A rental firm lends sorting grapples to landscapers and small demolition crews. They pick up kerbs, stones, roots and rubble, place them by turning the load, and let soil fall out. Customers are seldom trained: they lever, push sideways and skip greasing. The firm needs a hydraulic grapple with its own powered rotation for mini excavators of 1 to 2 t. It must survive that treatment outdoors, in mud and frost. Worn cutting edges must be changed in the yard with hand tools.

It hangs from a CW05 quick coupler, 175 mm wide, which takes hooks for 48 and 38 mm stubs set 200 mm apart. The excavator offers two double-acting circuits and no electric supply. About 200 grapples a year are planned.

| Need | Target or limit |
|---|---|
| Payload | 500 kg |
| Opening between the edges | at least 650 mm |
| Trench it works in | 400 mm wide |
| Height from edges to top, at any opening | at most 1,000 mm |
| Mass, complete | at most 110 kg |
| Force at each edge, at any opening | at least 6 kN |
| Time to close | at most 1.2 s |
| Rotation | endless, 400 N m, 30 rpm |
| Sideways push on one edge | 11 kN without lasting damage |
| Grip circuit | 220 bar, 20 L/min |
| Turning circuit | 200 bar, 10 L/min |
| Hose couplings | ISO 7241-A, 1/2 inch |
| Price to the firm | at most €6,500 |

# The design

**What the customer will do to it**

Lifting is the mild case: 500 kg weighs 4.9 kN. Levering is worse. A 2 t carrier slides on its tracks at about 2,000 × 9.81 × 0.55 = 10.8 kN, which agrees with the 11 kN push on one edge. That push acts at the lowest point and bends everything up to the coupler.

A third case stays inside the grapple. If the frame is wedged and only one edge meets resistance, the whole cylinder force goes through one shell. I size pins and linkage for that at full pressure.

Turning needs torque when the carrier leans. A 500 kg slab held 0.4 m off centre on an axis leaning 10° asks for 4,905 × 0.4 × sin 10° = 340 N m.

**One cylinder for two shells**

Shut, the edges lie 333 mm below the pivots, so 6 kN there needs 2.0 kN m on each shell. Two cylinders braced against the frame, with arms of about 45 mm, would each have to push 44 kN. One cylinder between the shells works on both arms, 50 and 40 mm when shut, and also needs 44 kN. The second cylinder would add mass, hoses and cost, and the freer shell would run ahead. I take one cylinder, and a link that makes the shells move together. The pivots stand 300 mm apart and each edge opens 229 mm beyond its own, which gives the opening.

At 220 bar a 50 mm bore gives 43 kN and only 5.8 kN at the edges. The 55 mm bore gives 2,376 mm² × 22 MPa = 52 kN, hence 7 kN shut and 11 kN open. The rod is 30 mm and the stroke 130 mm. A 63 mm bore would take 1.21 s to close, which is over the limit.

The cylinder lies across the frame, above the pivots. An upright one of the same length, kept above the load, would need at least 311 mm over the pivots, where the frame now takes 168. That adds 143 mm to a height of 883 and breaks the limit.

**A link that sees more than the cylinder**

The link runs from the right shell's upper pin to a pin under the left pivot. With only the left edge held, near shut, it carries 52.3 × 50.3 / 39.2 = 67 kN. Its 36 × 12 mm bar then sees 155 MPa. Its bushes see 67,000 / (25 × 20) = 134 MPa, so they are hardened steel. The cylinder's eyes have two 30 mm bushes each and see 35 MPa, which suits bronze. The bar is bevelled 5 mm from both faces for a deep weld to its eyes.

**Turning without gears**

A worm slewing drive is the usual alternative. But it cannot be driven backwards, so 11 kN across an open edge, 0.38 m from the axis, puts 4.2 kN m into its teeth. A vane motor directly on the shaft has no teeth, and the carrier's relief valves let it give way.

The cam radii of 52 and 45.5 mm and the 42 mm height give 2π(52² − 45.5²) × 42 = 167 cm³ a turn: 532 N m at 200 bar before losses, and 5 L/min at 30 rpm. I estimate 80 N m of friction. Eight vanes and two lobes balance the oil's side load. Each sealing land spans 56° against a vane pitch of 45°, so a vane always parts inlet from outlet.

Endless rotation rules out hoses from head to cylinder. The grip oil crosses ring galleries on the shaft and runs down two drillings to ports in the shaft, inside the flange. Two short hoses go on from there.

**Keeping the shaft upright**

Two bronze bushes, 127.5 mm apart, take the bending. The worst 11 kN push comes part-way through closing, when the edge hangs lowest, 610 mm below the lower one. That gives 6.7 kN m. The upper bush then carries 52.6 kN, or 73 MPa on the 18 mm that the shaft fills, and the lower one 63.6 kN, or 58 MPa. The 55 mm shaft, weakened by its two drillings, sees about 420 MPa at the lower bush, so it is heat-treated 42CrMo4, whose yield is about 650 MPa at this size. A 51111 thrust bearing carries the hanging load.

The covers are ductile iron turned from continuous-cast bar. The stator's track, the shaft's journals and the vanes are hardened. Stator, rotor and vanes are ground, because the rotor has only 0.03 mm of play at each face. Four dowels locate the stator in both covers.

**Plate for everything that gets bent**

Head, frame and shells are mostly laser- or plasma-cut plate, welded. A cast frame would need a pattern for 200 pieces a year; plate needs a cutting file, and a rental yard can weld it. The price aim settles this. Structural parts are S355. The skin (4 mm), cheeks (6 mm) and blades (10 mm) are 450 HB wear steel. Nineteen slots of 20 × 57 mm in each skin let soil out. The blades are 350 mm wide, which leaves 25 mm on each side in the trench. Each has seven teeth, 14 mm wide at the tip and 10 mm high, so that 98 mm of edge presses on the stone instead of 350. The full 11 kN on a corner tooth bends it to about 520 MPa, less than half of this steel's yield. With the frame wedged wide open, though, one edge takes both edges' force, over 22 kN, which brings a lone tooth close to yield. The corner teeth must be widened before release.

Pivot holes are reamed or bored in line after welding, so weld distortion does not reach the pins. The 25 mm pins turn with their shells, held by a keeper beside a flat on the head. Their shanks are induction-hardened, because steel bushes would soon wear soft ones, and wear falls on pins and bushes that can both be replaced.

**What is bought**

Bushes, thrust bearing, seals, springs, dowels, screws, hoses and couplings are catalogue parts. There is no wiring. Four supply hoses leave the head's side of the rotator and do not turn with the load.

**Putting it together, and getting back in**

The weldments are made, machined at the pivots and painted, then bushed. The cylinder is closed and tested on the bench. Cylinder and link are pinned to the right shell and enter the frame with it; the left shell follows. With the shells swung shut, the rod's pin lies outside the sloping frame sides and goes in from there. The short hoses are screwed to the cylinder. The rotator is stacked, clamped to its flange by a wedge and one screw, and bolted to the frame; the other hose ends, head and covers follow.

In the yard, three M16 bolts release a blade. Eight nipples take grease, and a cover on each side opens the frame.

**Check against the brief**

- Payload: to be tested. Wide open, friction of 0.3 holds 2 × 0.3 × 11 = 6.6 kN. Near shut it holds only 4.2 kN, so the edges must reach under the load. Crews will pinch slabs all the same, and a plain edge would need friction of 0.35 there, or 0.39 after losses of a tenth, so the blades have toothed edges; pull tests on wet stone must show that these hold 500 kg with margin. If not, the levers need longer arms.
- Opening: met, 758 mm at the edges and 724 mm between the lips, against 650.
- Trench: met, 350 mm over the blades, with the supply hoses led upward.
- Height: met as drawn, within 1,000 mm: 800 mm open and 883 mm at its greatest, part-way through closing.
- Mass: met as drawn. The design figure is 82 kg; adding up the pieces gives an estimated 94 kg without hoses. The scales must settle which is right, but both leave room below 110 kg.
- Edge force: to be tested. It is 7 kN before friction at the worst place, which is shut. If pins and seals take a tenth, 6.3 kN is left, but pins that run dry take more. Past a seventh the limit is missed, so their friction must be worked out and the arms lengthened to suit.
- Closing time: to be tested. Full flow gives 130 / 140 = 0.93 s, but the oil passes 4 mm ways at about 27 m/s, which costs pressure and heat.
- Rotation: endless, met. Speed is met, with about 7 of the 10 L/min used, leakage included. The 400 N m is to be tested, since it rests on estimated friction.
- Sideways push: to be tested. The bushes and the plain shaft hold by calculation; the 0.5 mm corners beside the rotor, the shaft's ports and wedge flat, and the 10 mm head plate round its screws are the doubtful places, whose stresses must be worked out first.
- Circuits: to be tested. Both are used as offered, but the stator is only 6 mm thick at its thinnest screw windows and has to stay round at 200 bar; its bulge is still to be calculated.
- Couplings: met, two plugs and two sockets to ISO 7241-A, 1/2 inch.
- Coupler: the sizes agree, with 48 and 38 mm seats 200 mm apart, and 180 mm between the hook plates for its 175. The seats are drawn without play, which has to be added.
- Mud, frost and skipped greasing: not shown. The pivots have no dirt seals, so their wear when dry and muddy has to be tested, and the oil seals in frost.
- Hand-tool blade change: met, with a 10 mm key and a 24 mm spanner.
- Price: not costed; it must be worked out for 200 a year against the €6,500. The single cylinder and the cut-plate structure serve it.

Besides the corner teeth, two weak spots must go before release, and the valve and brake that this takes must still fit the limits on mass, height and price. There is no load-holding valve, so a burst grip hose drops the load. The barrel's closing port needs one, with relief for levering. There is no brake, so the angle depends on the carrier's closed valve and on leakage. About 2 L/min leaks at full pressure, so a leaning slab can swing into a helper. The shaft needs a spring brake that only the turning oil releases. It must hold the motor's full 532 N m, since a steeper lean asks for more than 340, and slip under levering. Still to be worked out are the valve's relief pressure, its pilot line and its room above the barrel, and the brake's discs, springs and place on the shaft. The model has neither yet, so safe holding is missed.

The neck seal bears full motor pressure, 200 bar against its rated 300, which saves a drain line. I don't accept bronze in the pivots. With the frame wedged and one blade caught at its corner, the worst pivot bush carries about 90 kN, or 120 MPa, not far below the link's. So the pivot bushes are hardened steel too, and their life has to be tested.

design.py (build123d, millimetres) builds the pieces and their assembly, and ends with product, the parts list, where each made piece names the folder of its shop programs. Its other words: bodies: what moves as one, the first standing still; joins: how the copies of a body hold; joints: a tree, each at 0 in the pose drawn; stops: copies that meet at the end of a range; loops: pins that close a linkage; followers: pushed along until they touch; springs: their two ends; cables: drawn only; order: each copy with the way it comes from, and how far; show: about six seconds of the product at work; stands: false if it is held, hung or bolted down; mounted: what a wall, door or bench holds; slack: loose by nature, but captive; part_of: the larger machine; digs: goes into the ground; carries: the load of its use; yearly: how many are made in a year; spec: the ratings, loads, sizes and flows of such a product; drives: what moves each axis; tools: tool points with their payload; tolerances: datums, sizes and fits that matter, by piece. Part 1 of 3:

FILE: design.py
"""Hydraulic sorting grapple for mini excavators: CW05 head, vane rotator, one cylinder, two slotted shells."""

from math import acos, asin, atan2, cos, degrees, dist, hypot, radians, sin, sqrt

from build123d import *


def polar(radius, angle, centre=(0, 0)):
    return (centre[0] + radius * cos(radians(angle)), centre[1] + radius * sin(radians(angle)))


# Threads: major diameter, pitch, tap drill
M6, M10, M12, M16 = (6, 1, 5), (10, 1.5, 8.5), (12, 1.75, 10.2), (16, 2, 14)
SMALL_PLUG, LARGE_PLUG = (8, 1, 7), (12, 1.5, 10.5)  # for taper plugs DIN 906
G14 = (13.157, 1.337, 11.8)  # G1/4 port, ISO 228
PISTON_THREAD, GLAND_THREAD, MAIN_THREAD = (20, 1.5, 18.5), (58, 1.5, 56.5), (20, 2.5, 17.5)
LEAD_IN, CORNER_R = 1, 3

# Pivots and pins
PIVOT_X, PIVOT_Z = 150, 284
PIN_HOLE, PIN_PLAY = 25, 0.06
PIN_D = PIN_HOLE - PIN_PLAY
BUSH_D, BUSH_LONG, BUSH_SHORT, GREASE_GROOVE = 32, 30, 20, (3, 0.8)
BUSH_GRIP, BUSH_SWELL = 0.05, 0.05  # ISO 4379: as bought, a bush is over size outside (s6) and in the bore (E6), which pressing closes by 0.04
SHIM_D, SHIM_T, SHIM_PLAY = 35, 1.5, 0.5
PIN_HEAD_D, PIN_HEAD_T, PIN_FLATS, PIN_STUD, PIN_PROUD = 34, 5, 30, 20, 0.2
KEEPER_L, KEEPER_W, KEEPER_PLAY, MAIN_KEEPER_ANGLE = 24, 8, 0.5, 15
PIN_RELIEF_R, PIN_RELIEF_DEPTH = 1, 0.3  # at each shoulder
MAIN_STUD, MAIN_SHORT_BY = 31, 1
DISC_D, DISC_T, DISC_H = 50, 2.5, 3.5  # DIN 2093, pressed down from 3.85 to give 3 kN
PIN_WASHER, WEDGE_WASHER = (13, 37, 3), (10.5, 25, 4)  # ISO 7093 and DIN 7349
HEAD_WASHER, FLANGE_WASHER = (13, 25.4, 3), (17, 30.7, 3.4)  # wedge-locking pairs, DIN 25201

# Frame, heights from the pivots
FRAME_W, SIDE_T, NOSE_R = 180, 8, 33
SIDE_UP, SIDE_DOWN, SIDE_TOP_L, SIDE_BOTTOM_L = 156, 38, 188, 236
TOP_L, TOP_W, TOP_T = 250, 196, 12
PAD_L, PAD_W, PAD_T = 32, 26, 8  # under the top, for the flange screws' threads
BOTTOM_L, BOTTOM_W, BOTTOM_T = 230, 190, 5
NOTCH_X, NOTCH_Y, NOTCH_R = -28, (-6, 68), 10  # way for the link
COVER_L, COVER_H, COVER_T, COVER_R, COVER_UP = 150, 100, 3, 8, 63
COVER_PITCH = (130, 80)
WINDOW = (106, 84, 12)
TYPE_L, TYPE_H, TYPE_T, TYPE_DOWN = 70, 34, 1, 15
BOSS_D, BOSS_L, BOSS_RIM, BOSS_GREASE, BOSS_NIPPLE_ANGLE = 48, 30, 6, 8, 10
BOSS_Y = FRAME_W / 2 + BOSS_RIM - BOSS_L
WELD_PLAY = 0.3
FRAME_TOP_Z = PIVOT_Z + SIDE_UP + TOP_T

# Shell, from its pivot: outward, upward, across
SHELL_W, CHEEK_T = 326, 6
SKIN_W = SHELL_W - 2 * CHEEK_T
ROLL_CENTRE, ROLL_R, SKIN_T = (113, -46), 99, 4
INNER_FACE = ROLL_CENTRE[0] + ROLL_R
LIP_L, LIP_H, LIP_T, LIP_UP = 340, 102, 10, 15
LIP_BOTTOM = LIP_UP - PIVOT_Z
LIP_TOP = LIP_BOTTOM + LIP_H
SKIN_FLAT = ROLL_CENTRE[1] - LIP_TOP
BLADE_L, BLADE_H, BLADE_T, BLADE_LAND, BLADE_BEVEL = 350, 80, 10, 3, 12
TEETH, TOOTH_W, TOOTH_H = 7, 14, 10  # one at each corner and one in the middle; those of both blades meet
TOOTH_PITCH = (BLADE_L - TOOTH_W) / (TEETH - 1)
BOLT_PITCH, BOLT_UP, BOLT_HOLE, BOLT_SINK, BOLT_HEAD, BOLT_L = 130, 42, 17.5, 30.5, 30, 40
SPARE_UP, SPARE_D = 97, 22
SLOT_L, SLOT_W, SLOT_COLUMN = 57, 20, 58
SLOTS = [(k * SLOT_COLUMN, 23 + 70 * row) for k in (-2, -1, 1, 2) for row in range(4)] + [(0, 43 + 84 * row) for row in range(3)]
SKIN_HOLE_D, SKIN_HOLES = 8, [(0, 28), *[(across, up) for across in (-142, 142) for up in (28, 163)]]
TUBE_CENTRE, TUBE_D = (62, 14), 51
TUBE_WALL, TUBE_RING, LEVER_RING, RELIEF_ANGLE = 5, 38, 43, 6
VENT_D = 4  # under the tube, for welding
TUBE_REACH = dist(ROLL_CENTRE, TUBE_CENTRE)
ROLL_ANGLE = degrees(atan2(TUBE_CENTRE[1] - ROLL_CENTRE[1], TUBE_CENTRE[0] - ROLL_CENTRE[0]) - acos((ROLL_R**2 + TUBE_REACH**2 - TUBE_D**2 / 4) / (2 * ROLL_R * TUBE_REACH)))
CHEEK_RIM, CHEEK_NOSE_R = 9, 35
CHEEK_THROAT, CHEEK_TOE = (35, -134, -113), (186, -242, 14)
CHEEK_HOLE_D, CHEEK_HOLES = 10, [(98, -21), (149, -70), (186, -130), (188, -215), (167, 2)]
RIB_T, RIB_DEPTH = 10, 16
GUSSET_R, GUSSET_ANGLE = 48, 36  # where a rib widens toward the tube
RIB_GUSSET = (*polar(ROLL_R - RIB_DEPTH - GUSSET_R + 0.5, GUSSET_ANGLE, ROLL_CENTRE), -GUSSET_R)
RIB_Y = FRAME_W / 2 + BOSS_RIM + SHIM_PLAY + SHIM_T
HINGE_W = 2 * (RIB_Y + RIB_T)
LEVER_T, LEVER_NOSE_R, LEVER_Y = 10, 24, (-62, 18, 49)
LEVER_HEEL, RIB_SHOULDER, HIGH_ARCH, LOW_ARCH = (112, 64, 0), (68, 46, 0), (22, 28, 44), (32, 28, 32)
HORN_ANGLE, HORN_TIP = 110, 5  # a lever's horn lies on the skin, and is welded to it
HORN = (*polar(ROLL_R + SKIN_T + HORN_TIP, HORN_ANGLE, ROLL_CENTRE), 0)
LONG_EYE, SHORT_EYE = polar(70, 111), polar(58, 104)
LOWER_EYE = polar(65, 259.5)
EDGE = (INNER_FACE + LIP_T + BLADE_T - BLADE_LAND, -PIVOT_Z)
SWING = int(degrees(atan2(EDGE[0], -EDGE[1]) + asin(PIVOT_X / hypot(*EDGE))))


def eye_at(eye, side, swing=0):
    """x and z of a lever's eye on the right (1) or left (-1) shell, closed by so many degrees."""
    out, up = polar(hypot(*eye), degrees(atan2(eye[1], eye[0])) - swing)
    return (side * (PIVOT_X + out), PIVOT_Z + up)


# Cylinder 55/30, lengths from the base eye
BASE_PIN, ROD_PIN, LINK_PIN = eye_at(LONG_EYE, 1), eye_at(SHORT_EYE, -1), eye_at(LOWER_EYE, -1)
RETRACTED = dist(BASE_PIN, ROD_PIN)
STROKE = round(dist(eye_at(LONG_EYE, 1, SWING), eye_at(SHORT_EYE, -1, SWING)) - RETRACTED, 1)
CYLINDER_Y = (LEVER_Y[0] + LEVER_T + LEVER_Y[1]) / 2
BORE, BARREL_D, BARREL_L, ROD_D = 55, 65, 194, 30
EYE_D, EYE_FLAT, EYE_NIPPLE_ANGLE = 50, 22, 15
EYE_W = LEVER_Y[1] - LEVER_Y[0] - LEVER_T - 2 * (SHIM_T + SHIM_PLAY)
BASE_T, BASE_SPIGOT, SPIGOT_PLAY = 8, 5, 0.1
BASE_BEVEL, ROD_BEVEL = 4.5, 8  # 45 degree weld grooves; the base's goes through the barrel's wall, onto the spigot
BARREL_AT = EYE_FLAT + BASE_T
PISTON_AT, PISTON_L, PISTON_D = BARREL_AT + BASE_SPIGOT, 31, BORE - 0.2
PISTON_NOSE_D, PISTON_NOSE, PISTON_FLATS = 42, 7, 36
PISTON_SEAL, GUIDE_BAND = (11, 4.2, 44), (18, 9.7, 52)  # grooves: start, width, root diameter
ROD_STUD = 28
STUD_RING, STUD_CORD, STUD_SEAT_D, STUD_SEAT = 17.5, 2, 21, 3.5  # O-ring in the stud's relief, and its seat in the piston
ROD_L = RETRACTED - EYE_FLAT - PISTON_AT - PISTON_L
GLAND_IN, GLAND_SPIGOT, GLAND_HEAD, GLAND_BORE = 25, 11, 5, ROD_D + 0.1
GLAND_AT = BARREL_AT + BARREL_L - GLAND_IN
GLAND_RING, ROD_SEAL, WIPER = (1.5, 5.4, 50.2), (3, 6.3, 36), (24.5, 4, 38)
BACK_UP_T, SCARF_W, SCARF_ANGLE = 1.4, 0.2, 30  # cut back-up ring, on the air side of the gland's O-ring
BACK_UP_AT = GLAND_RING[0] + GLAND_RING[1] - BACK_UP_T
WIPER_MOUTH = 36  # the wiper's lip stands out through it
SPANNER_R, SPANNER_D, SPANNER_DEPTH = 24, 5, 5
THREAD_RELIEF, RELIEF_UNDER = 3, 2.3
BARREL_PORTS, PORT_FLAT, PORT_FLAT_L, OIL_WAY = (13, 163), 31, 24, 5
BARREL_WAYS = (11, 166)  # beyond the piston's seal and guide band at both ends of the stroke
PORT_D, PORT_H = 22, 13
BANJO_SPLAY = (-17, 17)

# Link
LINK_L = dist(BASE_PIN, LINK_PIN)
LINK_Y = (LEVER_Y[1] + LEVER_T + LEVER_Y[2]) / 2
LINK_W, LINK_T, LINK_EYE_D, LINK_NIPPLE_ANGLES = 36, 12, 48, (30, 170)
LINK_BEVEL = 5  # 45 degree weld grooves on both faces of the bar, so that it is welded through to its eyes

# Output flange
FLANGE_T, FLANGE_CIRCLE, LOBE_R, FLANGE_HOLE = 40, 200, 18, 17.5
HUB_L, HUB_W, FLANGE_FILLET = 104, 84, 8
FLANGE_BOLTS = [polar(FLANGE_CIRCLE / 2, 45 + 90 * k) for k in range(4)]
ADAPTER_HOLE, ADAPTER_UP = 20, 18  # the shaft's ports lie deep in the hub, where the shaft is bent little
SLIT, CLAMP_X, CLAMP_SEAT, CLAMP_SINK, CLAMP_SCREW_L = 3, 38, 30, 19, 50  # one screw, in the neutral plane of the arm that it crosses
WEDGE_HOLE, WEDGE_X, WEDGE_UP, WEDGE_SEAT, WEDGE_SPOT = 16, -30, 18, 40, 26
WEDGE_L, WEDGE_STUD, WEDGE_FLAT, WEDGE_TAPER = 60, 28, 6.5, 2

# Rotator
STATOR_Z, STATOR_D, STATOR_H = 556, 142, 42
TOP_COVER_D, TOP_COVER_H, PILOT_D, PILOT_H = 148, 64, 60, 3
BOTTOM_COVER_D, BOTTOM_COVER_H, BOTTOM_RIM, CONE_D, CONE_DOWN, NECK_D = 150, 48, 20, 84, 35, 78
HOUSING_R, SCREW_WINDOW, SCREW_SEAT, SCREW_HOLE, SCREW_SINK = 64, 12, 13, 11, 17
HOUSING_SCREWS = [polar(HOUSING_R, 45 * k) for k in range(8)]
DOWEL_D, DOWEL_L, DOWEL_DEPTH, DOWEL_R = 8, 60, 10, 63  # through the stator into both covers
DOWELS = [polar(DOWEL_R, angle) for angle in (22.5, 202.5, 157.5, 337.5)]  # one in each quarter, to hold the stator round against the oil
DOWEL_SEAT, DOWEL_GRIP = DOWEL_D + 0.03, DOWEL_D - 0.02  # slip fit in the covers, press fit in the stator
CAM_MAJOR, CAM_MINOR, CAM_LAND, CAM_BLEND = 52, 45.5, 28, 10  # each land and working arc is longer than the vanes' pitch
SHAFT_BORE, TRUNNION_BORE, RUN_PLAY, LAND_GAP, END_PLAY = 55, 40, 0.04, 0.15, 0.03
SHAFT_D, TRUNNION_D, ROTOR_D = SHAFT_BORE - RUN_PLAY, TRUNNION_BORE - RUN_PLAY, 2 * (CAM_MINOR - LAND_GAP)
ROTOR_H, SHAFT_PILOT, SHOULDER_R, SEAL_LEAD_IN = STATOR_H - 2 * END_PLAY, 8, 0.5, (2, 0.7)  # lead-in: length, depth
ROTOR_Z = STATOR_Z + END_PLAY
SHAFT_L = ROTOR_Z - FRAME_TOP_Z + SHAFT_PILOT
VANES, VANE_SLOT, VANE_ROOT, VANE_L, VANE_PLAY, VANE_LEAD_IN = 8, 8, 30.5, 14.5, 0.05, 0.4  # an even number, so that the two lobes balance
VANE_T = VANE_SLOT - VANE_PLAY
VANE_ANGLES = [360 / VANES * (k + 0.5) for k in range(VANES)]
TIP_R, TIP_GROOVE, TIP_GROOVE_DEPTH, BREATHER_D = 1.5, 3, 2, 2
TIP_OUT, TIP_IN = (round(sqrt((cam - TIP_R) ** 2 - (VANE_T / 2 - TIP_R) ** 2) + TIP_R - 0.01, 2) for cam in (CAM_MAJOR, CAM_MINOR))
VANE_TIPS = [TIP_IN if abs(angle % 180 - 90) <= CAM_LAND else TIP_OUT for angle in VANE_ANGLES]
SPRING_D, SPRING_WIRE, SPRING_HOLE, SPRING_DEPTH, SPRING_SEAT_R, SPRING_UP = 4.5, 0.5, 5, 9, 0.5, (-13, 0, 13)
SPRING_WELL, SLOT_ROOT_R = 10, 0.5  # in the floor of the vane's slot
SPRING_OUT, SPRING_IN = (tip - VANE_L - VANE_ROOT + SPRING_DEPTH + SPRING_WELL for tip in (TIP_OUT, TIP_IN))
THRUST_D, THRUST_H, THRUST_WASHER, THRUST_RELIEF_D = 78, 16, 5, 79  # 51111
THRUST_SHIM = (60, 75, 2)  # DIN 988, under the bearing; chosen to centre the rotor between the covers
SHIM_SEAT_D, SHIM_SEAT_DEPTH = 75.2, 1.5
THRUST_DEPTH = THRUST_H + THRUST_SHIM[2] - END_PLAY
NECK_BUSH_D, NECK_BUSH_L, NECK_BUSH_UP, NECK_SEAL_UP = 63, 20, 9.5, 4.5
TOP_BUSH_D, TOP_BUSH_L, TOP_BUSH_FLANGE, JOURNAL_DEPTH = 46, 20, (52, 3), 50  # its flange takes the thrust when the boom presses down
TOP_SHIM, LIFT_PLAY = (40, 50, 1), 0.02  # DIN 988; chosen to leave this play, so that the rotor stays off the top cover
JOURNAL_L = JOURNAL_DEPTH - TOP_BUSH_FLANGE[1] - TOP_SHIM[2] - LIFT_PLAY + END_PLAY
SEAL_BORE, GLIDE_D, GLIDE_W = SHAFT_BORE + 0.2, 62.5, 3.2  # housing of a rotary glide ring; the shaft runs clear of this bore
V_RING_BORE, V_RING_D, V_RING_H = 53, 65, 9  # stretched onto the shaft
FACE_RING, FACE_CORD, FACE_GROOVE = 107, 2.5, (53.5, 56.8, 1.9)  # groove: radii, depth
RING_FIRST, RING_PITCH, GALLERY_W, GALLERY_D, SWIVEL_WAY = 4, 9.5, 4, 49, 4
JOURNAL_RINGS = [RING_FIRST + k * RING_PITCH for k in range(5)]
GALLERIES = [z + RING_PITCH / 2 for z in JOURNAL_RINGS[:-1]]
GALLERY_LEFT, GALLERY_RIGHT, GALLERY_OPEN, GALLERY_CLOSE = GALLERIES
KIDNEY_R, KIDNEY_W, KIDNEY_DEPTH, KIDNEY_FROM, KIDNEY_TO = 48.5, 6, 4, 26.5, 63.5
KIDNEYS = [(lobe + way * KIDNEY_FROM, lobe + way * KIDNEY_TO) for lobe in (0, 180) for way in (1, -1)]
CROSS_WAYS = [(62, GALLERY_RIGHT), (118, GALLERY_LEFT), (242, GALLERY_RIGHT), (298, GALLERY_LEFT)]
PORTS = [(135, 39), (165, GALLERY_CLOSE), (195, GALLERY_OPEN), (225, 39)]  # azimuth, height
PORT_FACE, PORT_FACE_DOWN = 71, 48
POCKET_R, POCKET_W, POCKET_DEPTH, POCKETS = 51, 28, 36, [(-5, 5), (55, 104), (256, 305)]
SHAFT_WAY_Y, SHAFT_CROSS_WAY, SHAFT_PORT_FACE, SHAFT_PORT_SPOT = 8.5, 4.5, 25, 20
SHAFT_PORT_Z = FRAME_TOP_Z + ADAPTER_UP
TOP_COVER_Z = STATOR_Z + STATOR_H

# Head
HEAD_Z = TOP_COVER_Z + TOP_COVER_H
HEAD_L, HEAD_W, HEAD_T, HEAD_SHIFT = 250, 240, 10, 6
RECESS_DEPTH = PILOT_H + 1  # for the rotator's pilot
HEAD_BOLTS, HEAD_HOLE = [polar(60, angle) for angle in (30, 150, 210, 330)], 13.5
HOOK_T, HOOK_GAP = 20, 180  # CW05 coupler, 175 wide
HOOK_SEAT, SEAT_SPACING = -135, 200  # CW05 coupler
HOOK = [(-163, 0, 0), (153, 0, 0), (156, 14, 0), (104, 45, -3), (106, 73, -3), (154, 72, 0), (141, 88, 6), (97, 93, 12),
        (HOOK_SEAT + SEAT_SPACING, 75, -19), (35, 82, 10), (-20, 30, 85), (HOOK_SEAT, 83, -24), (-140, 120, 8), (-149, 83, 43)]
WEB_X, WEB_H, WEB_T = -10, 56, 8

# Hoses
HOSE_D, HOSE_BORE, FERRULE_D, FERRULE_L, HOSE_END_L, STUD_L = 16, 7, 22, 30, 57, 11
ADAPTER_D, ADAPTER_L, ELBOW_AT, ELBOW_R, ELBOW_ANGLE, ELBOW_RISE = 19, 25, 53, 20, 45, 40  # the long adapter's hexagon stands clear of the flange
BANJO_H, BANJO_L, HOSE_GRIP = 18, 56, 25
COUPLING_L, COUPLING_NOSE_D, CAP_L, CAP_T = 108, 27, 22, 3

UP, DOWN = (Align.CENTER, Align.CENTER, Align.MIN), (Align.CENTER, Align.CENTER, Align.MAX)


def outline(circles):
    """The face inside a band laid anticlockwise round circles (x, y, r): r = 0 is a corner, r < 0 a hollow."""
    runs = []
    for (x0, y0, r0), (x1, y1, r1) in zip(circles, circles[1:] + circles[:1]):
        heading = degrees(atan2(y1 - y0, x1 - x0) - asin((r1 - r0) / hypot(x1 - x0, y1 - y0)))
        runs.append((polar(r0, heading - 90, (x0, y0)), polar(r1, heading - 90, (x1, y1)), polar(1, heading)))
    with BuildSketch() as sketch:
        with BuildLine():
            for (start, end, heading), (following, _, _) in zip(runs, runs[1:] + runs[:1]):
                Line(start, end)
                if dist(end, following) > 1e-6:
                    TangentArc(end, following, tangent=heading)
        make_face()
    return sketch.sketch


def half_section(*points):
    """A turned piece's half section from (diameter, z) corners."""
    with BuildSketch(Plane.XZ) as sketch:
        Polygon(*[(d / 2, z) for d, z in points], align=None)
    return sketch.sketch


def ring_section(bore, outside, start, length, edge=0.0):
    """The half section of a ring, with its four edges broken."""
    with BuildSketch(Plane.XZ) as sketch:
        with Locations((bore / 2, start)):
            Rectangle((outside - bore) / 2, length, align=Align.MIN)
        if edge:
            chamfer(sketch.vertices(), edge)
    return sketch.sketch


def hole(at, along, d, depth, thread=None, thread_depth=0):
    return {"at": tuple(at), "along": tuple(along), "d": d, "depth": depth, "thread": thread, "thread_depth": thread_depth}


def tapped(at, along, thread, thread_depth, depth):
    return hole(at, along, thread[2], depth, thread, thread_depth)


def radial(angle, radius, z):
    """Mouth and direction of a hole that points at the z axis."""
    return (*polar(radius, angle), z), (*polar(-1, angle), 0)


def drilled(each):
    """The room that a hole takes, with its thread and its drill point."""
    d, depth = each["d"], each["depth"]
    mouth = [(each["thread"][0], -1), (each["thread"][0], each["thread_depth"]), (d, each["thread_depth"])] if each["thread"] else [(d, -1)]
    with BuildPart() as room:
        revolve(half_section((0, -1), *mouth, (d, depth), (0, depth + 0.3 * d)), Axis.Z)
    return Plane(each["at"], z_dir=each["along"]) * room.part


def drill(holes):
    add([drilled(each) for each in holes], mode=Mode.SUBTRACT)


# Head


def make_head_plate():
    with BuildPart() as part:
        with BuildSketch():
            with Locations((HEAD_SHIFT, 0)):
                RectangleRounded(HEAD_L, HEAD_W, CORNER_R)
            with Locations(*HEAD_BOLTS):
                Circle(HEAD_HOLE / 2, mode=Mode.SUBTRACT)
        extrude(amount=HEAD_T)
        revolve(half_section((0, 0), (PILOT_D + 2 * LEAD_IN, 0), (PILOT_D, LEAD_IN), (PILOT_D, RECESS_DEPTH), (0, RECESS_DEPTH)), Axis.Z, mode=Mode.SUBTRACT)
    return part.part


def make_hook_plate():
    with BuildPart() as part:
        extrude(outline(HOOK), HOOK_T, dir=(0, 0, 1))
    return part.part


def make_head_web():
    with BuildPart() as part:
        with BuildSketch():
            Rectangle(HOOK_GAP, WEB_H, align=(Align.CENTER, Align.MIN))
        extrude(amount=WEB_T)
    return part.part


# Rotator

TOP_COVER_HOLES = [
    *[tapped((*at, 0), (0, 0, 1), M10, 18, 22) for at in HOUSING_SCREWS],
    *[tapped((*at, TOP_COVER_H), (0, 0, -1), M12, 26, 30) for at in HEAD_BOLTS],
]
TOP_COVER_OIL_WAYS = [
    *[tapped(*radial(angle, PORT_FACE, z), G14, STUD_L + 2, STUD_L + 5) for angle, z in PORTS],
    *[hole(*radial(angle, PORT_FACE, z), OIL_WAY, PORT_FACE - KIDNEY_R) for angle, z in (PORTS[0], PORTS[3])],
    *[hole(*radial(angle, PORT_FACE, z), SWIVEL_WAY, PORT_FACE - SEAL_BORE / 2 + 1) for angle, z in PORTS[1:3]],
    *[tapped(*radial(angle, TOP_COVER_D / 2, z), SMALL_PLUG, 10, 13) for angle, z in CROSS_WAYS],
    *[hole(*radial(angle, TOP_COVER_D / 2, z), SWIVEL_WAY, (TOP_COVER_D - SEAL_BORE) / 2 + 1) for angle, z in CROSS_WAYS],
    *[hole((*polar(KIDNEY_R, angle), 0), (0, 0, 1), OIL_WAY - 0.5, z + 1) for angle, z in (*CROSS_WAYS, PORTS[0], PORTS[3])],
]


def arc_slots(radius, width, spans):
    with BuildSketch() as sketch:
        for start, end in spans:
            SlotArc(CenterArc((0, 0), radius, start, end - start, mode=Mode.PRIVATE), width)
    return sketch.sketch


def make_top_cover():
    """Carries the four ports, the swivel's five seals, the top bush and the motor's kidney ports. The bore is open at the top, so no oil presses on the shaft's end."""
    pilot, top = PILOT_D - SPIGOT_PLAY, TOP_COVER_H + PILOT_H
    with BuildPart() as part:
        revolve(half_section((SEAL_BORE + LEAD_IN, 0), (TOP_COVER_D - 2 * LEAD_IN, 0), (TOP_COVER_D, LEAD_IN), (TOP_COVER_D, TOP_COVER_H - LEAD_IN),
                             (TOP_COVER_D - 2 * LEAD_IN, TOP_COVER_H), (pilot, TOP_COVER_H), (pilot, top - LEAD_IN), (pilot - 2 * LEAD_IN, top), (TOP_BUSH_D, top),
                             (TOP_BUSH_D, JOURNAL_DEPTH + LEAD_IN), (TOP_BUSH_D + LEAD_IN, JOURNAL_DEPTH), (SEAL_BORE, JOURNAL_DEPTH), (SEAL_BORE, LEAD_IN / 2)), Axis.Z)
        with Locations(*[(0, 0, z) for z in JOURNAL_RINGS]):
            Cylinder(GLIDE_D / 2, GLIDE_W, mode=Mode.SUBTRACT)
        revolve(ring_section(2 * FACE_GROOVE[0], 2 * FACE_GROOVE[1], 0, FACE_GROOVE[2]), Axis.Z, mode=Mode.SUBTRACT)
        extrude(arc_slots(KIDNEY_R, KIDNEY_W, KIDNEYS), KIDNEY_DEPTH, dir=(0, 0, 1), mode=Mode.SUBTRACT)
        extrude(Pos(0, 0, TOP_COVER_H) * arc_slots(POCKET_R, POCKET_W, POCKETS), POCKET_DEPTH, dir=(0, 0, -1), mode=Mode.SUBTRACT)
        with Locations(*[Rot(0, 0, angle) * Pos(PORT_FACE, 0, TOP_COVER_H - PORT_FACE_DOWN) for angle, _ in PORTS]):
            Box(PORT_D, TOP_COVER_D, TOP_COVER_H, align=(Align.MIN, Align.CENTER, Align.MIN), mode=Mode.SUBTRACT)
        drill(TOP_COVER_HOLES + TOP_COVER_OIL_WAYS)
        with Locations(*DOWELS):
            Cylinder(DOWEL_SEAT / 2, DOWEL_DEPTH, align=UP, mode=Mode.SUBTRACT)
    return part.part


def cam_track(minor=CAM_MINOR):
    """Two sealing lands close to the rotor, straight ramps, and two working arcs."""
    ramp = 90 - CAM_LAND - degrees(acos((minor - CAM_BLEND) / (CAM_MAJOR - CAM_BLEND)))
    with BuildSketch() as sketch:
        with BuildLine():
            for lobe in (0, 180):
                CenterArc((0, 0), CAM_MAJOR, lobe - ramp, 2 * ramp)
                CenterArc((0, 0), minor, lobe + 90 - CAM_LAND, 2 * CAM_LAND)
                for way in (1, -1):
                    foot = polar(CAM_BLEND, lobe + way * (90 - CAM_LAND), polar(CAM_MAJOR - CAM_BLEND, lobe + way * ramp))
                    RadiusArc(polar(CAM_MAJOR, lobe + way * ramp), foot, -way * CAM_BLEND)
                    Line(foot, polar(minor, lobe + way * (90 - CAM_LAND)))
        make_face()
    return sketch.sketch


def make_stator_ring():
    """The track's edges stay sharp: a chamfer would let oil round the vanes' corners."""
    with BuildPart() as part:
        Cylinder(STATOR_D / 2, STATOR_H, align=UP)
        chamfer(part.edges().filter_by(GeomType.CIRCLE), LEAD_IN)
        extrude(cam_track(), STATOR_H, dir=(0, 0, 1), mode=Mode.SUBTRACT)
        with BuildSketch():
            with PolarLocations(HOUSING_R + SCREW_WINDOW, len(HOUSING_SCREWS)):
                SlotCenterToCenter(2 * SCREW_WINDOW, SCREW_WINDOW)
            with Locations(*DOWELS):
                Circle(DOWEL_GRIP / 2)
        extrude(amount=STATOR_H, mode=Mode.SUBTRACT)
    return part.part


def make_bottom_cover():
    """Hangs from z = 0, with the seats of thrust bearing, bush and shaft seal; the bore is relieved round the bearing's turning washer."""
    bush, seat = NECK_BUSH_UP - BOTTOM_COVER_H, THRUST_WASHER - THRUST_H
    with BuildPart() as part:
        revolve(half_section((THRUST_RELIEF_D, 0), (BOTTOM_COVER_D - 2 * LEAD_IN, 0), (BOTTOM_COVER_D, -LEAD_IN), (BOTTOM_COVER_D, -BOTTOM_RIM), (CONE_D, -CONE_DOWN),
                             (NECK_D, (NECK_D - CONE_D) / 2 - CONE_DOWN), (NECK_D, LEAD_IN - BOTTOM_COVER_H), (NECK_D - 2 * LEAD_IN, -BOTTOM_COVER_H),
                             (SEAL_BORE + LEAD_IN, -BOTTOM_COVER_H), (SEAL_BORE, LEAD_IN / 2 - BOTTOM_COVER_H), (SEAL_BORE, bush), (NECK_BUSH_D, bush),
                             (NECK_BUSH_D, -THRUST_DEPTH - LEAD_IN), (NECK_BUSH_D + LEAD_IN, -THRUST_DEPTH), (SHIM_SEAT_D, -THRUST_DEPTH), (SHIM_SEAT_D, SHIM_SEAT_DEPTH - THRUST_DEPTH),
                             (THRUST_D, SHIM_SEAT_DEPTH - THRUST_DEPTH), (THRUST_D, seat), (THRUST_RELIEF_D, seat + LEAD_IN)), Axis.Z)
        with Locations((0, 0, NECK_SEAL_UP - BOTTOM_COVER_H)):
            Cylinder(GLIDE_D / 2, GLIDE_W, mode=Mode.SUBTRACT)
        revolve(ring_section(2 * FACE_GROOVE[0], 2 * FACE_GROOVE[1], -FACE_GROOVE[2], FACE_GROOVE[2]), Axis.Z, mode=Mode.SUBTRACT)
        with Locations(*HOUSING_SCREWS):
            Hole(SCREW_HOLE / 2)
            with Locations((0, 0, -SCREW_SEAT)):
                Cylinder(SCREW_SINK / 2, BOTTOM_COVER_H, align=DOWN, mode=Mode.SUBTRACT)
        with Locations(*DOWELS):
            Cylinder(DOWEL_SEAT / 2, DOWEL_DEPTH, align=DOWN, mode=Mode.SUBTRACT)
    return part.part


SHAFT_PORT, SHAFT_WEDGE = SHAFT_PORT_Z - ROTOR_Z, FRAME_TOP_Z + WEDGE_UP - ROTOR_Z
JOURNAL_TOP = ROTOR_H + JOURNAL_L
SHAFT_TOP, THRUST_SEAT = JOURNAL_TOP + TOP_BUSH_L, -THRUST_WASHER - LEAD_IN
SHAFT_GALLERIES = [STATOR_H + z - END_PLAY for z in GALLERIES]
SHAFT_WAY_DEPTH = (SHAFT_TOP + SHAFT_L) / 2 + 0.5  # drilled from both ends
SHAFT_PLUGS = [(y, z, way) for z, way in ((SHAFT_TOP, 1), (-SHAFT_L, -1)) for y in (-SHAFT_WAY_Y, SHAFT_WAY_Y)]
SHAFT_OIL_WAYS = [
    *[tapped((0, y, z), (0, 0, -way), LARGE_PLUG, 13, SHAFT_WAY_DEPTH) for y, z, way in SHAFT_PLUGS],
    *[hole(*radial(angle, SHAFT_D / 2, z), SHAFT_CROSS_WAY, SHAFT_D / 2 - SHAFT_WAY_Y) for angle, z in zip((270, 90), SHAFT_GALLERIES[2:])],
    *[tapped(*radial(angle, SHAFT_PORT_FACE, SHAFT_PORT), G14, STUD_L + 2, STUD_L + 5) for angle in (90, 270)],
]


def make_rotor_shaft():
    """Rotor from z = 0. Journal and shaft are of one size, so the oil gives no thrust; two drillings take the cylinder's oil from the upper galleries down to the ports in the flange."""
    run, depth = SEAL_LEAD_IN
    with BuildPart() as part:
        with BuildSketch(Plane.XZ) as section:
            Polygon(*[(d / 2, z) for d, z in (
                (0, -SHAFT_L), (SHAFT_D - 2 * depth, -SHAFT_L), (SHAFT_D, run - SHAFT_L), (SHAFT_D, THRUST_SEAT - LEAD_IN), (SHAFT_BORE, THRUST_SEAT), (SHAFT_BORE, 0), (ROTOR_D, 0),
                (ROTOR_D, ROTOR_H), (SHAFT_D, ROTOR_H), (SHAFT_D, JOURNAL_TOP - run), (SHAFT_D - 2 * depth, JOURNAL_TOP), (TRUNNION_D, JOURNAL_TOP),
                (TRUNNION_D, SHAFT_TOP - LEAD_IN), (TRUNNION_D - 2 * LEAD_IN, SHAFT_TOP), (0, SHAFT_TOP))], align=None)
            fillet([section.vertices().sort_by_distance((d / 2, z, 0))[0] for d, z in ((SHAFT_BORE, 0), (SHAFT_D, ROTOR_H))], SHOULDER_R)
            with Locations(*[(GALLERY_D / 2, z) for z in SHAFT_GALLERIES]):
                SlotOverall(3 * GALLERY_W, GALLERY_W, align=(Align.MIN, Align.CENTER), mode=Mode.SUBTRACT)
        revolve(axis=Axis.Z)
        with BuildSketch():
            with PolarLocations(VANE_ROOT, VANES, VANE_ANGLES[0]):
                RectangleRounded(CAM_MAJOR, VANE_SLOT, SLOT_ROOT_R, align=(Align.MIN, Align.CENTER))
        extrude(amount=ROTOR_H, mode=Mode.SUBTRACT)
        with PolarLocations(VANE_ROOT, VANES, VANE_ANGLES[0]):
            with Locations(*[Plane((0, 0, ROTOR_H / 2 + z), z_dir=(-1, 0, 0)) for z in SPRING_UP]):
                Cylinder(SPRING_HOLE / 2, SPRING_WELL, align=UP, mode=Mode.SUBTRACT)
        with Locations(Pos(WEDGE_X + WEDGE_FLAT, 0, SHAFT_WEDGE) * Rot(0, 0, -WEDGE_TAPER)):
            Box(WEDGE_HOLE, SHAFT_BORE, WEDGE_HOLE, align=(Align.MAX, Align.CENTER, Align.CENTER), mode=Mode.SUBTRACT)
        with Locations(*[Plane((0, way * SHAFT_PORT_FACE, SHAFT_PORT), z_dir=(0, way, 0)) for way in (1, -1)]):
            Cylinder(SHAFT_PORT_SPOT / 2, 5, align=UP, mode=Mode.SUBTRACT)
        drill(SHAFT_OIL_WAYS)
    return part.part


def make_vane():
    """From its root along x to two lips. Holes lead from the groove between them to the springs' pockets, so that the oil under the vane can leave, and balances it."""
    with BuildPart() as part:
        with BuildSketch() as section:
            Rectangle(VANE_L, VANE_T, align=(Align.MIN, Align.CENTER))
            fillet(section.vertices().group_by(Axis.X)[-1], TIP_R)
            chamfer(section.vertices().group_by(Axis.X)[0], VANE_LEAD_IN)
            with Locations((VANE_L, 0)):
                SlotOverall(2 * TIP_GROOVE_DEPTH, TIP_GROOVE, mode=Mode.SUBTRACT)
        extrude(amount=ROTOR_H / 2, both=True)
        with Locations(*[Plane((0, 0, z), z_dir=(1, 0, 0)) for z in SPRING_UP]):
            Cylinder(SPRING_HOLE / 2, SPRING_DEPTH, align=UP, mode=Mode.SUBTRACT)
        fillet(part.edges().filter_by(GeomType.CIRCLE).filter_by_position(Axis.X, SPRING_DEPTH - 0.1, SPRING_DEPTH + 0.1), SPRING_SEAT_R)
        drill([hole((SPRING_DEPTH, 0, z), (1, 0, 0), BREATHER_D, VANE_L - SPRING_DEPTH) for z in SPRING_UP])
    return part.part


CLAMP_THREAD = tapped((CLAMP_X, 0, FLANGE_T / 2), (0, 1, 0), M12, 24, 29)


def flange_outline():
    with BuildSketch() as sketch:
        Rectangle(HUB_L, HUB_W)
        for angle in (45, -45):
            SlotCenterToCenter(FLANGE_CIRCLE, 2 * LOBE_R, rotation=angle)
        fillet([corner for corner in sketch.vertices() if hypot(corner.X, corner.Y) < FLANGE_CIRCLE / 2 - LOBE_R], FLANGE_FILLET)
    return sketch.sketch


def make_output_flange():
    """Four lobes round a slit hub; a wedge keys it to the shaft and a screw draws it shut."""
    with BuildPart() as part:
        extrude(flange_outline(), FLANGE_T)
        with Locations(*FLANGE_BOLTS):
            Hole(FLANGE_HOLE / 2)
        with Locations((0, 0, FLANGE_T)):
            CounterSinkHole(SHAFT_BORE / 2, SHAFT_BORE / 2 + LEAD_IN, counter_sink_angle=90)
        with Locations(Plane((0, 0, ADAPTER_UP), z_dir=(0, 1, 0))):
            Hole(ADAPTER_HOLE / 2)
        Box(HUB_L, SLIT, FLANGE_T, align=(Align.MIN, Align.CENTER, Align.MIN), mode=Mode.SUBTRACT)
        with Locations(Plane((WEDGE_X, -WEDGE_SEAT, WEDGE_UP), z_dir=(0, -1, 0))):
            Hole(WEDGE_HOLE / 2)
            Cylinder(WEDGE_SPOT / 2, HUB_W, align=UP, mode=Mode.SUBTRACT)
        with Locations(Plane((CLAMP_X, -CLAMP_SEAT, FLANGE_T / 2), z_dir=(0, -1, 0))):
            Cylinder(CLAMP_SINK / 2, HUB_W, align=UP, mode=Mode.SUBTRACT)
            Cylinder(HEAD_HOLE / 2, CLAMP_SEAT, align=DOWN, mode=Mode.SUBTRACT)
        drill([CLAMP_THREAD])
    return part.part


def make_wedge():
    """A round pin about z = 0 with a sloping flat; its nut draws it toward +z."""
    d, end = WEDGE_HOLE - SPIGOT_PLAY, WEDGE_L / 2
    with BuildPart() as part:
        revolve(half_section((0, -end), (d - 2 * LEAD_IN, -end), (d, LEAD_IN - end), (d, end - LEAD_IN), (d - 2 * LEAD_IN, end), (M10[0], end),
                             (M10[0], end + WEDGE_STUD - LEAD_IN), (M10[0] - 2 * LEAD_IN, end + WEDGE_STUD), (0, end + WEDGE_STUD)), Axis.Z)
        with Locations(Pos(WEDGE_FLAT, 0, 0) * Rot(0, -WEDGE_TAPER, 0)):
            Box(WEDGE_HOLE, WEDGE_HOLE, WEDGE_L + 4, align=(Align.MIN, Align.CENTER, Align.CENTER), mode=Mode.SUBTRACT)
    return part.part


# Frame

COVER_SCREWS = [(x * COVER_PITCH[0] / 2, y * COVER_PITCH[1] / 2) for x in (-1, 1) for y in (-1, 1)]


def make_frame_side():
    with BuildPart() as part:
        with BuildSketch():
            add(outline([(-SIDE_BOTTOM_L / 2, -SIDE_DOWN, 0), (SIDE_BOTTOM_L / 2, -SIDE_DOWN, 0), (PIVOT_X, 0, NOSE_R),
                         (SIDE_TOP_L / 2, SIDE_UP, 0), (-SIDE_TOP_L / 2, SIDE_UP, 0), (-PIVOT_X, 0, NOSE_R)]))
            with Locations((-PIVOT_X, 0), (PIVOT_X, 0)):
                Circle((BOSS_D + WELD_PLAY) / 2, mode=Mode.SUBTRACT)
            with Locations((0, COVER_UP)):
                RectangleRounded(*WINDOW, mode=Mode.SUBTRACT)
                with Locations(*COVER_SCREWS):
                    Circle(M10[0] / 2, mode=Mode.SUBTRACT)
        extrude(amount=SIDE_T)
    return part.part


def make_frame_top():
    with BuildPart() as part:
        with BuildSketch():
            RectangleRounded(TOP_L, TOP_W, CORNER_R)
        extrude(amount=TOP_T)
        with Locations((0, 0, TOP_T)):
            CounterSinkHole(SHAFT_BORE / 2, SHAFT_BORE / 2 + LEAD_IN, counter_sink_angle=90)
        with Locations(*FLANGE_BOLTS):
            Hole(M16[0] / 2)
    return part.part


def make_thread_pad():
    """Lies in the corner between frame top and side, which is toward +y."""
    with BuildPart() as part:
        with BuildSketch():
            with Locations((0, FRAME_W / 2 - SIDE_T - FLANGE_BOLTS[0][1])):
                RectangleRounded(PAD_L, PAD_W, LEAD_IN, align=(Align.CENTER, Align.MAX))
            Circle(M16[0] / 2, mode=Mode.SUBTRACT)
        extrude(amount=PAD_T)
    return part.part


def make_frame_bottom():
    with BuildPart() as part:
        with BuildSketch():
            RectangleRounded(BOTTOM_L, BOTTOM_W, CORNER_R)
            with Locations((NOTCH_X, NOTCH_Y[0])):
                RectangleRounded(BOTTOM_L, NOTCH_Y[1] - NOTCH_Y[0], NOTCH_R, align=(Align.MAX, Align.MIN), mode=Mode.SUBTRACT)
        extrude(amount=BOTTOM_T)
    return part.part


def grease_hole(outside, z, angle=0):
    wall = (outside - BUSH_D) / 2
    return tapped(*radial(angle, outside / 2, z), M6, wall + 3, wall + 5)


def make_pivot_boss():
    rim = BOSS_L - BOSS_RIM
    with BuildPart() as part:
        revolve(half_section((BUSH_D, 0), (BOSS_D - 2 * LEAD_IN, 0), (BOSS_D, LEAD_IN), (BOSS_D, rim), (2 * NOSE_R, rim), (2 * NOSE_R, BOSS_L - LEAD_IN),
                             (2 * (NOSE_R - LEAD_IN), BOSS_L), (BUSH_D + 2 * LEAD_IN, BOSS_L), (BUSH_D, BOSS_L - LEAD_IN)), Axis.Z)
        drill([grease_hole(BOSS_D, BOSS_GREASE)])
    return part.part


def make_cover():
    with BuildPart() as part:
        with BuildSketch():
            RectangleRounded(COVER_L, COVER_H, COVER_R)
            with Locations(*COVER_SCREWS):
                Circle(SCREW_HOLE / 2, mode=Mode.SUBTRACT)
        extrude(amount=COVER_T)
    return part.part


def make_type_plate():
    with BuildPart() as part:
        with BuildSketch():
            RectangleRounded(TYPE_L, TYPE_H, 2)
        extrude(amount=TYPE_T)
    return part.part


# Shells


def skin_section(thickness, angle=ROLL_ANGLE):
    """The skin seen from the side: straight from the lip, then rolled over to the tube."""
    with BuildSketch() as sketch:
        with BuildLine():
            for radius in (ROLL_R, ROLL_R + thickness):
                Line((ROLL_CENTRE[0] + radius, LIP_TOP), polar(radius, 0, ROLL_CENTRE))
                CenterArc(ROLL_CENTRE, radius, 0, angle)
            Line((INNER_FACE, LIP_TOP), (INNER_FACE + thickness, LIP_TOP))
            Line(polar(ROLL_R, angle, ROLL_CENTRE), polar(ROLL_R + thickness, angle, ROLL_CENTRE))
        make_face()
    return sketch.sketch


def on_skin(across, run, above):
    """The point so far along the skin from the lip, and so far outside its middle."""
    middle = ROLL_R + SKIN_T / 2
    x, y = polar(middle + above, degrees(max(run - SKIN_FLAT, 0) / middle), ROLL_CENTRE)
    return Vector(x, y + min(run - SKIN_FLAT, 0), across)


def slot_section(across, run, above):
    start, end = on_skin(across, run, above), on_skin(across, run + SLOT_L, above)
    with BuildSketch(Plane((start + end) / 2, x_dir=end - start, z_dir=(end - start).cross(Vector(0, 0, 1)))) as sketch:
        SlotOverall((end - start).length, SLOT_W)
    return sketch.sketch


def make_skin():
    with BuildPart() as part:
        extrude(skin_section(SKIN_T), SKIN_W / 2, both=True)
        add([loft([slot_section(*at, above) for above in (-SKIN_T, 2 * SKIN_T)], ruled=True, mode=Mode.PRIVATE) for at in SLOTS], mode=Mode.SUBTRACT)
        with Locations(*[Plane(on_skin(*at, 0), z_dir=on_skin(*at, 1) - on_skin(*at, 0)) for at in SKIN_HOLES]):
            Hole(SKIN_HOLE_D / 2, SKIN_T)
    return part.part


def make_cheek():
    with BuildPart() as part:
        with BuildSketch():
            add(outline([(INNER_FACE, LIP_BOTTOM, 0), (INNER_FACE, LIP_TOP, 0), (INNER_FACE + CHEEK_RIM, LIP_TOP, 0), (*ROLL_CENTRE, ROLL_R + CHEEK_RIM),
                         (*TUBE_CENTRE, CHEEK_NOSE_R), CHEEK_THROAT, CHEEK_TOE]))
            with Locations(*CHEEK_HOLES):
                Circle(CHEEK_HOLE_D / 2, mode=Mode.SUBTRACT)
        extrude(amount=CHEEK_T)
    return part.part


TUBE_VENT = hole(*radial(270, TUBE_D / 2, 0), VENT_D, TUBE_WALL + 1)


def make_shell_tube():
    with BuildPart() as part:
        revolve(ring_section(TUBE_D - 2 * TUBE_WALL, TUBE_D, -SKIN_W / 2, SKIN_W), Axis.Z)
        drill([TUBE_VENT])
    return part.part


def make_lip():
    with BuildPart() as part:
        with BuildSketch():
            Rectangle(LIP_L, LIP_H, align=(Align.CENTER, Align.MIN))
            with Locations((0, SPARE_UP - LIP_UP)), GridLocations(BOLT_PITCH, 0, 3, 1):
                Circle(SPARE_D / 2, mode=Mode.SUBTRACT)
        extrude(amount=LIP_T)
        with Locations(Location((0, BOLT_UP - LIP_UP, 0), (180, 0, 0))), GridLocations(BOLT_PITCH, 0, 3, 1):
            CounterSinkHole(BOLT_HOLE / 2, BOLT_SINK / 2, counter_sink_angle=90)
    return part.part


BLADE_SECTION = [(BLADE_BEVEL, 0), (BLADE_H, 0), (BLADE_H, BLADE_T), (0, BLADE_T), (0, BLADE_T - BLADE_LAND)]


def make_blade():
    with BuildPart() as part:
        with BuildSketch(Plane.YZ):
            Polygon(*BLADE_SECTION, align=None)
        extrude(amount=BLADE_L / 2, both=True)
        mouth = (TOOTH_PITCH - TOOTH_W) / 2
        with BuildSketch():
            with GridLocations(TOOTH_PITCH, 0, TEETH - 1, 1):
                Polygon((-mouth - 1, -1), (mouth + 1, -1), (mouth - TOOTH_H, TOOTH_H), (TOOTH_H - mouth, TOOTH_H), align=None)
        extrude(amount=BLADE_T, both=True, mode=Mode.SUBTRACT)
        with Locations((0, BOLT_UP, BLADE_T)), GridLocations(BOLT_PITCH, 0, 3, 1):
            Hole(BOLT_HOLE / 2)
    return part.part


def saddle_plate(circles, eyes, thickness, horn=ROLL_ANGLE):
    """A plate that sits on the shell's tube and under its skin, reamed for the main pin and at its eyes; a horn reaches over the skin's edge."""
    with BuildPart() as part:
        with BuildSketch():
            add(outline(circles))
            add([skin_section(ROLL_R, horn), skin_section(SKIN_T + WELD_PLAY)], mode=Mode.SUBTRACT)
            with Locations(TUBE_CENTRE):
                Circle((TUBE_D + WELD_PLAY) / 2, mode=Mode.SUBTRACT)
            relief = ((ROLL_R + SKIN_T / 2, horn - RELIEF_ANGLE), (ROLL_R + SKIN_T / 2, ROLL_ANGLE), (ROLL_R - TUBE_WALL, ROLL_ANGLE))
            Polygon(TUBE_CENTRE, *[polar(*corner, ROLL_CENTRE) for corner in relief], align=None, mode=Mode.SUBTRACT)
        extrude(amount=thickness)
        with Locations((0, 0), *eyes):
            Hole(PIN_HOLE / 2)
    return part.part


def make_hinge_rib():
    return saddle_plate([(0, 0, NOSE_R), (*TUBE_CENTRE, TUBE_RING), RIB_GUSSET, (*ROLL_CENTRE, RIB_DEPTH - ROLL_R), (INNER_FACE - RIB_DEPTH, LIP_TOP, 0),
                         (INNER_FACE + RIB_DEPTH, LIP_TOP, 0), (INNER_FACE + RIB_DEPTH, LEVER_HEEL[1], 0), LEVER_HEEL, RIB_SHOULDER, LOW_ARCH], [], RIB_T)


def lever(eyes, noses, *arch):
    return saddle_plate([*[(*at, LEVER_NOSE_R) for at in noses], (*TUBE_CENTRE, LEVER_RING), LEVER_HEEL, HORN, *arch], eyes, LEVER_T, HORN_ANGLE)


def make_long_lever():
    return lever([LONG_EYE], [LONG_EYE, (0, 0)])


def make_short_lever():
    return lever([SHORT_EYE], [SHORT_EYE, (0, 0)], HIGH_ARCH)


def make_double_lever():
    return lever([SHORT_EYE, LOWER_EYE], [SHORT_EYE, LOWER_EYE], HIGH_ARCH)


def make_link_lever():
    return lever([LOWER_EYE], [(0, 0), LOWER_EYE], LOW_ARCH)


# Pins and link

MAIN_L = HINGE_W - MAIN_SHORT_BY
UPPER_PIN_L, ROD_PIN_L, LINK_PIN_L = (LEVER_Y[last] + LEVER_T - LEVER_Y[first] + PIN_PROUD for first, last in ((0, 2), (0, 1), (1, 2)))


def stud_end(thread, shoulder, length):
    """Corners from a pin's shank over its shoulder to the threaded tip."""
    return [(PIN_D, shoulder - LEAD_IN), (PIN_D - 2 * LEAD_IN, shoulder), (thread[0], shoulder),
            (thread[0], shoulder + length - thread[1] * 0.75), (thread[0] - thread[1] * 1.5, shoulder + length), (0, shoulder + length)]


def headed_pin(length, thread=M12, stud=PIN_STUD):
    """A keeper beside one of the head's flats stops it turning. A lever pin's shoulder stands proud of the levers, so that the nut clamps the washer on solid metal."""
    with BuildPart() as part:
        revolve(half_section((0, -PIN_HEAD_T), (PIN_HEAD_D - 2 * LEAD_IN, -PIN_HEAD_T), (PIN_HEAD_D, LEAD_IN - PIN_HEAD_T), (PIN_HEAD_D, 0), (PIN_D, 0), *stud_end(thread, length, stud)), Axis.Z)
        for d, shoulder in ((PIN_D, 0), (thread[0], length)):
            with Locations((0, 0, shoulder + PIN_RELIEF_R)):
                Torus(d / 2 + PIN_RELIEF_R - PIN_RELIEF_DEPTH, PIN_RELIEF_R, mode=Mode.SUBTRACT)
        with PolarLocations(PIN_FLATS / 2, 2):
            Box(PIN_HEAD_T, PIN_HEAD_D, PIN_HEAD_T, align=(Align.MIN, Align.CENTER, Align.MAX), mode=Mode.SUBTRACT)
    return part.part


def make_main_pin():
    return headed_pin(MAIN_L, MAIN_THREAD, MAIN_STUD)  # its head lies on the far side


def make_upper_pin():
    return headed_pin(UPPER_PIN_L)


def make_rod_pin():
    return headed_pin(ROD_PIN_L)


def make_link_pin():
    return headed_pin(LINK_PIN_L)


def make_pin_keeper():
    """Welded beside a flat of the pin's head, so that the pin turns with its shell."""
    with BuildPart() as part:
        with BuildSketch():
            RectangleRounded(KEEPER_W, KEEPER_L, LEAD_IN, align=(Align.MIN, Align.CENTER))
        extrude(amount=PIN_HEAD_T)
    return part.part


def link_bar_outline():
    with BuildSketch() as sketch:
        Rectangle(LINK_L, LINK_W)
        with GridLocations(LINK_L, 0, 2, 1):
            Circle(LINK_EYE_D / 2, mode=Mode.SUBTRACT)
    return sketch.sketch

def make_link_bar():
    with BuildPart() as part:
        extrude(link_bar_outline(), LINK_T)
        chamfer(part.edges().filter_by(GeomType.CIRCLE), LINK_BEVEL)
    return part.part


def make_link_eye():
    with BuildPart() as part:
        revolve(ring_section(BUSH_D, LINK_EYE_D, -BUSH_SHORT / 2, BUSH_SHORT, LEAD_IN), Axis.Z)
        drill([grease_hole(LINK_EYE_D, 0)])
    return part.part


# Cylinder


def make_cylinder_eye():
    """Welded by its flat, which faces -x."""
    with BuildPart() as part:
        revolve(ring_section(BUSH_D, EYE_D, -EYE_W / 2, EYE_W, LEAD_IN), Axis.Z)
        with Locations((-EYE_FLAT, 0)):
            Box(EYE_D, EYE_D, EYE_W, align=(Align.MAX, Align.CENTER, Align.CENTER), mode=Mode.SUBTRACT)
        drill([grease_hole(EYE_D, 0, EYE_NIPPLE_ANGLE)])
    return part.part


def make_cylinder_base():
    spigot, top = BORE - SPIGOT_PLAY, BASE_T + BASE_SPIGOT
    with BuildPart() as part:
        revolve(half_section((0, 0), (BARREL_D - 2 * LEAD_IN, 0), (BARREL_D, LEAD_IN), (BARREL_D, BASE_T - BASE_BEVEL), (BARREL_D - 2 * BASE_BEVEL, BASE_T), (spigot, BASE_T),
                             (spigot, top - LEAD_IN), (spigot - 2 * LEAD_IN, top), (0, top)), Axis.Z)
    return part.part


BARREL_THREAD_AT = BARREL_L - GLAND_IN + GLAND_SPIGOT + 1.5 * LEAD_IN  # the honed bore runs on past the back-up ring
BARREL_HOLES = [hole(*radial(0, PORT_FLAT, z), OIL_WAY, PORT_FLAT - BORE / 2 + 2) for z in BARREL_WAYS]


def make_barrel():
    relief = BARREL_THREAD_AT - THREAD_RELIEF
    with BuildPart() as part:
        revolve(half_section((BORE, 0), (BARREL_D, 0), (BARREL_D, BARREL_L), (GLAND_THREAD[0], BARREL_L), (GLAND_THREAD[0], relief),
                             (GLAND_THREAD[2], relief), (BORE, relief - 1.5 * LEAD_IN)), Axis.Z)
        with Locations(*[(PORT_FLAT, 0, z) for z in BARREL_PORTS]):
            Box(PORT_D, BARREL_D, PORT_FLAT_L, align=(Align.MIN, Align.CENTER, Align.CENTER), mode=Mode.SUBTRACT)
        drill(BARREL_HOLES)
    return part.part


def make_port_boss():
    with BuildPart() as part:
        Cylinder(PORT_D / 2, PORT_H, align=UP)
        chamfer(part.edges().filter_by(GeomType.CIRCLE), LEAD_IN / 2)
        Hole(G14[0] / 2)
    return part.part


def make_piston_rod():
    """Shoulder at z = 0, the piston's thread below it."""
    with BuildPart() as part:
        revolve(half_section((0, -ROD_STUD), (PISTON_THREAD[0] - 2 * LEAD_IN, -ROD_STUD), (PISTON_THREAD[0], LEAD_IN - ROD_STUD), (PISTON_THREAD[0], 0), (ROD_D - 2 * LEAD_IN, 0),
                             (ROD_D, 3 * LEAD_IN), (ROD_D, ROD_L - ROD_BEVEL), (ROD_D - 2 * ROD_BEVEL, ROD_L), (0, ROD_L)), Axis.Z)
        revolve(ring_section(PISTON_THREAD[0] - RELIEF_UNDER, ROD_D, -THREAD_RELIEF, THREAD_RELIEF), Axis.Z, mode=Mode.SUBTRACT)
    return part.part


def make_piston():
    with BuildPart() as part:
        revolve(half_section((PISTON_THREAD[0], 0), (PISTON_NOSE_D, 0), (PISTON_NOSE_D, PISTON_NOSE), (PISTON_D - 2 * LEAD_IN, PISTON_NOSE), (PISTON_D, PISTON_NOSE + LEAD_IN),
                             (PISTON_D, PISTON_L - LEAD_IN), (PISTON_D - 2 * LEAD_IN, PISTON_L), (STUD_SEAT_D + LEAD_IN, PISTON_L), (STUD_SEAT_D, PISTON_L - LEAD_IN / 2),
                             (STUD_SEAT_D, PISTON_L - STUD_SEAT), (PISTON_THREAD[0], PISTON_L - STUD_SEAT)), Axis.Z)
        for start, width, root in (PISTON_SEAL, GUIDE_BAND):
            revolve(ring_section(root, BARREL_D, start, width), Axis.Z, mode=Mode.SUBTRACT)
        with PolarLocations(PISTON_FLATS / 2, 2):
            Box(PISTON_NOSE, PISTON_NOSE_D, PISTON_NOSE, align=(Align.MIN, Align.CENTER, Align.MIN), mode=Mode.SUBTRACT)
    return part.part


GLAND_L = GLAND_IN + GLAND_HEAD
GLAND_HOLES = [hole((way * SPANNER_R, 0, GLAND_L), (0, 0, -1), SPANNER_D, SPANNER_DEPTH) for way in (1, -1)]


def make_gland():
    spigot = BORE - SPIGOT_PLAY
    with BuildPart() as part:
        revolve(half_section((GLAND_BORE, 0), (spigot - LEAD_IN, 0), (spigot, LEAD_IN / 2), (spigot, GLAND_SPIGOT), (GLAND_THREAD[0], GLAND_SPIGOT + 1.5 * LEAD_IN), (GLAND_THREAD[0], GLAND_IN),
                             (BARREL_D, GLAND_IN), (BARREL_D, GLAND_L - LEAD_IN), (BARREL_D - 2 * LEAD_IN, GLAND_L), (WIPER_MOUTH, GLAND_L), (WIPER_MOUTH, WIPER[0]), (GLAND_BORE, WIPER[0])), Axis.Z)
        revolve(ring_section(GLAND_RING[2], BARREL_D, *GLAND_RING[:2]), Axis.Z, mode=Mode.SUBTRACT)
        revolve(ring_section(GLAND_THREAD[0] - RELIEF_UNDER, BARREL_D, GLAND_IN - THREAD_RELIEF, THREAD_RELIEF), Axis.Z, mode=Mode.SUBTRACT)
        for start, width, root in (ROD_SEAL, WIPER):
            revolve(ring_section(0, root, start, width), Axis.Z, mode=Mode.SUBTRACT)
        drill(GLAND_HOLES)
    return part.part


# Bought parts


def make_ring(bore, outside, length, edge=0.0):
    with BuildPart() as part:
        revolve(ring_section(bore, outside, 0, length, edge), Axis.Z)
    return part.part


def make_back_up_ring():
    with BuildPart() as part:
        revolve(ring_section(GLAND_RING[2], BORE, 0, BACK_UP_T), Axis.Z)
        with Locations(Location((0, 0, BACK_UP_T / 2), (SCARF_ANGLE, 0, 0))):
            Box(BORE, BORE, SCARF_W, align=(Align.MIN, Align.CENTER, Align.CENTER), mode=Mode.SUBTRACT)
    return part.part


def make_o_ring(bore, cord):
    with BuildPart() as part:
        Torus((bore + cord) / 2, cord / 2)
    return part.part


def make_bush(length, grease):
    width, depth = GREASE_GROOVE
    with BuildPart() as part:
        revolve(ring_section(PIN_HOLE + BUSH_SWELL, BUSH_D + BUSH_GRIP, 0, length, LEAD_IN / 2), Axis.Z)
        with Locations((0, 0, grease)):
            Cylinder(PIN_HOLE / 2 + depth, width, mode=Mode.SUBTRACT)
        with Locations(Plane((0, 0, grease), z_dir=(1, 0, 0))):
            Cylinder(2, BUSH_D, align=UP, mode=Mode.SUBTRACT)
    return part.part


def make_top_bush():
    with BuildPart() as part:
        revolve(ring_section(TRUNNION_BORE + BUSH_SWELL, TOP_BUSH_D + BUSH_GRIP, 0, TOP_BUSH_L, LEAD_IN / 2), Axis.Z)
        revolve(ring_section(TOP_BUSH_D - 2 * LEAD_IN, TOP_BUSH_FLANGE[0], 0, TOP_BUSH_FLANGE[1]), Axis.Z)
    return part.part


def make_glide_ring():
    return make_ring(SHAFT_D - 0.6, GLIDE_D + 0.6, GLIDE_W - 0.4, 0.6)
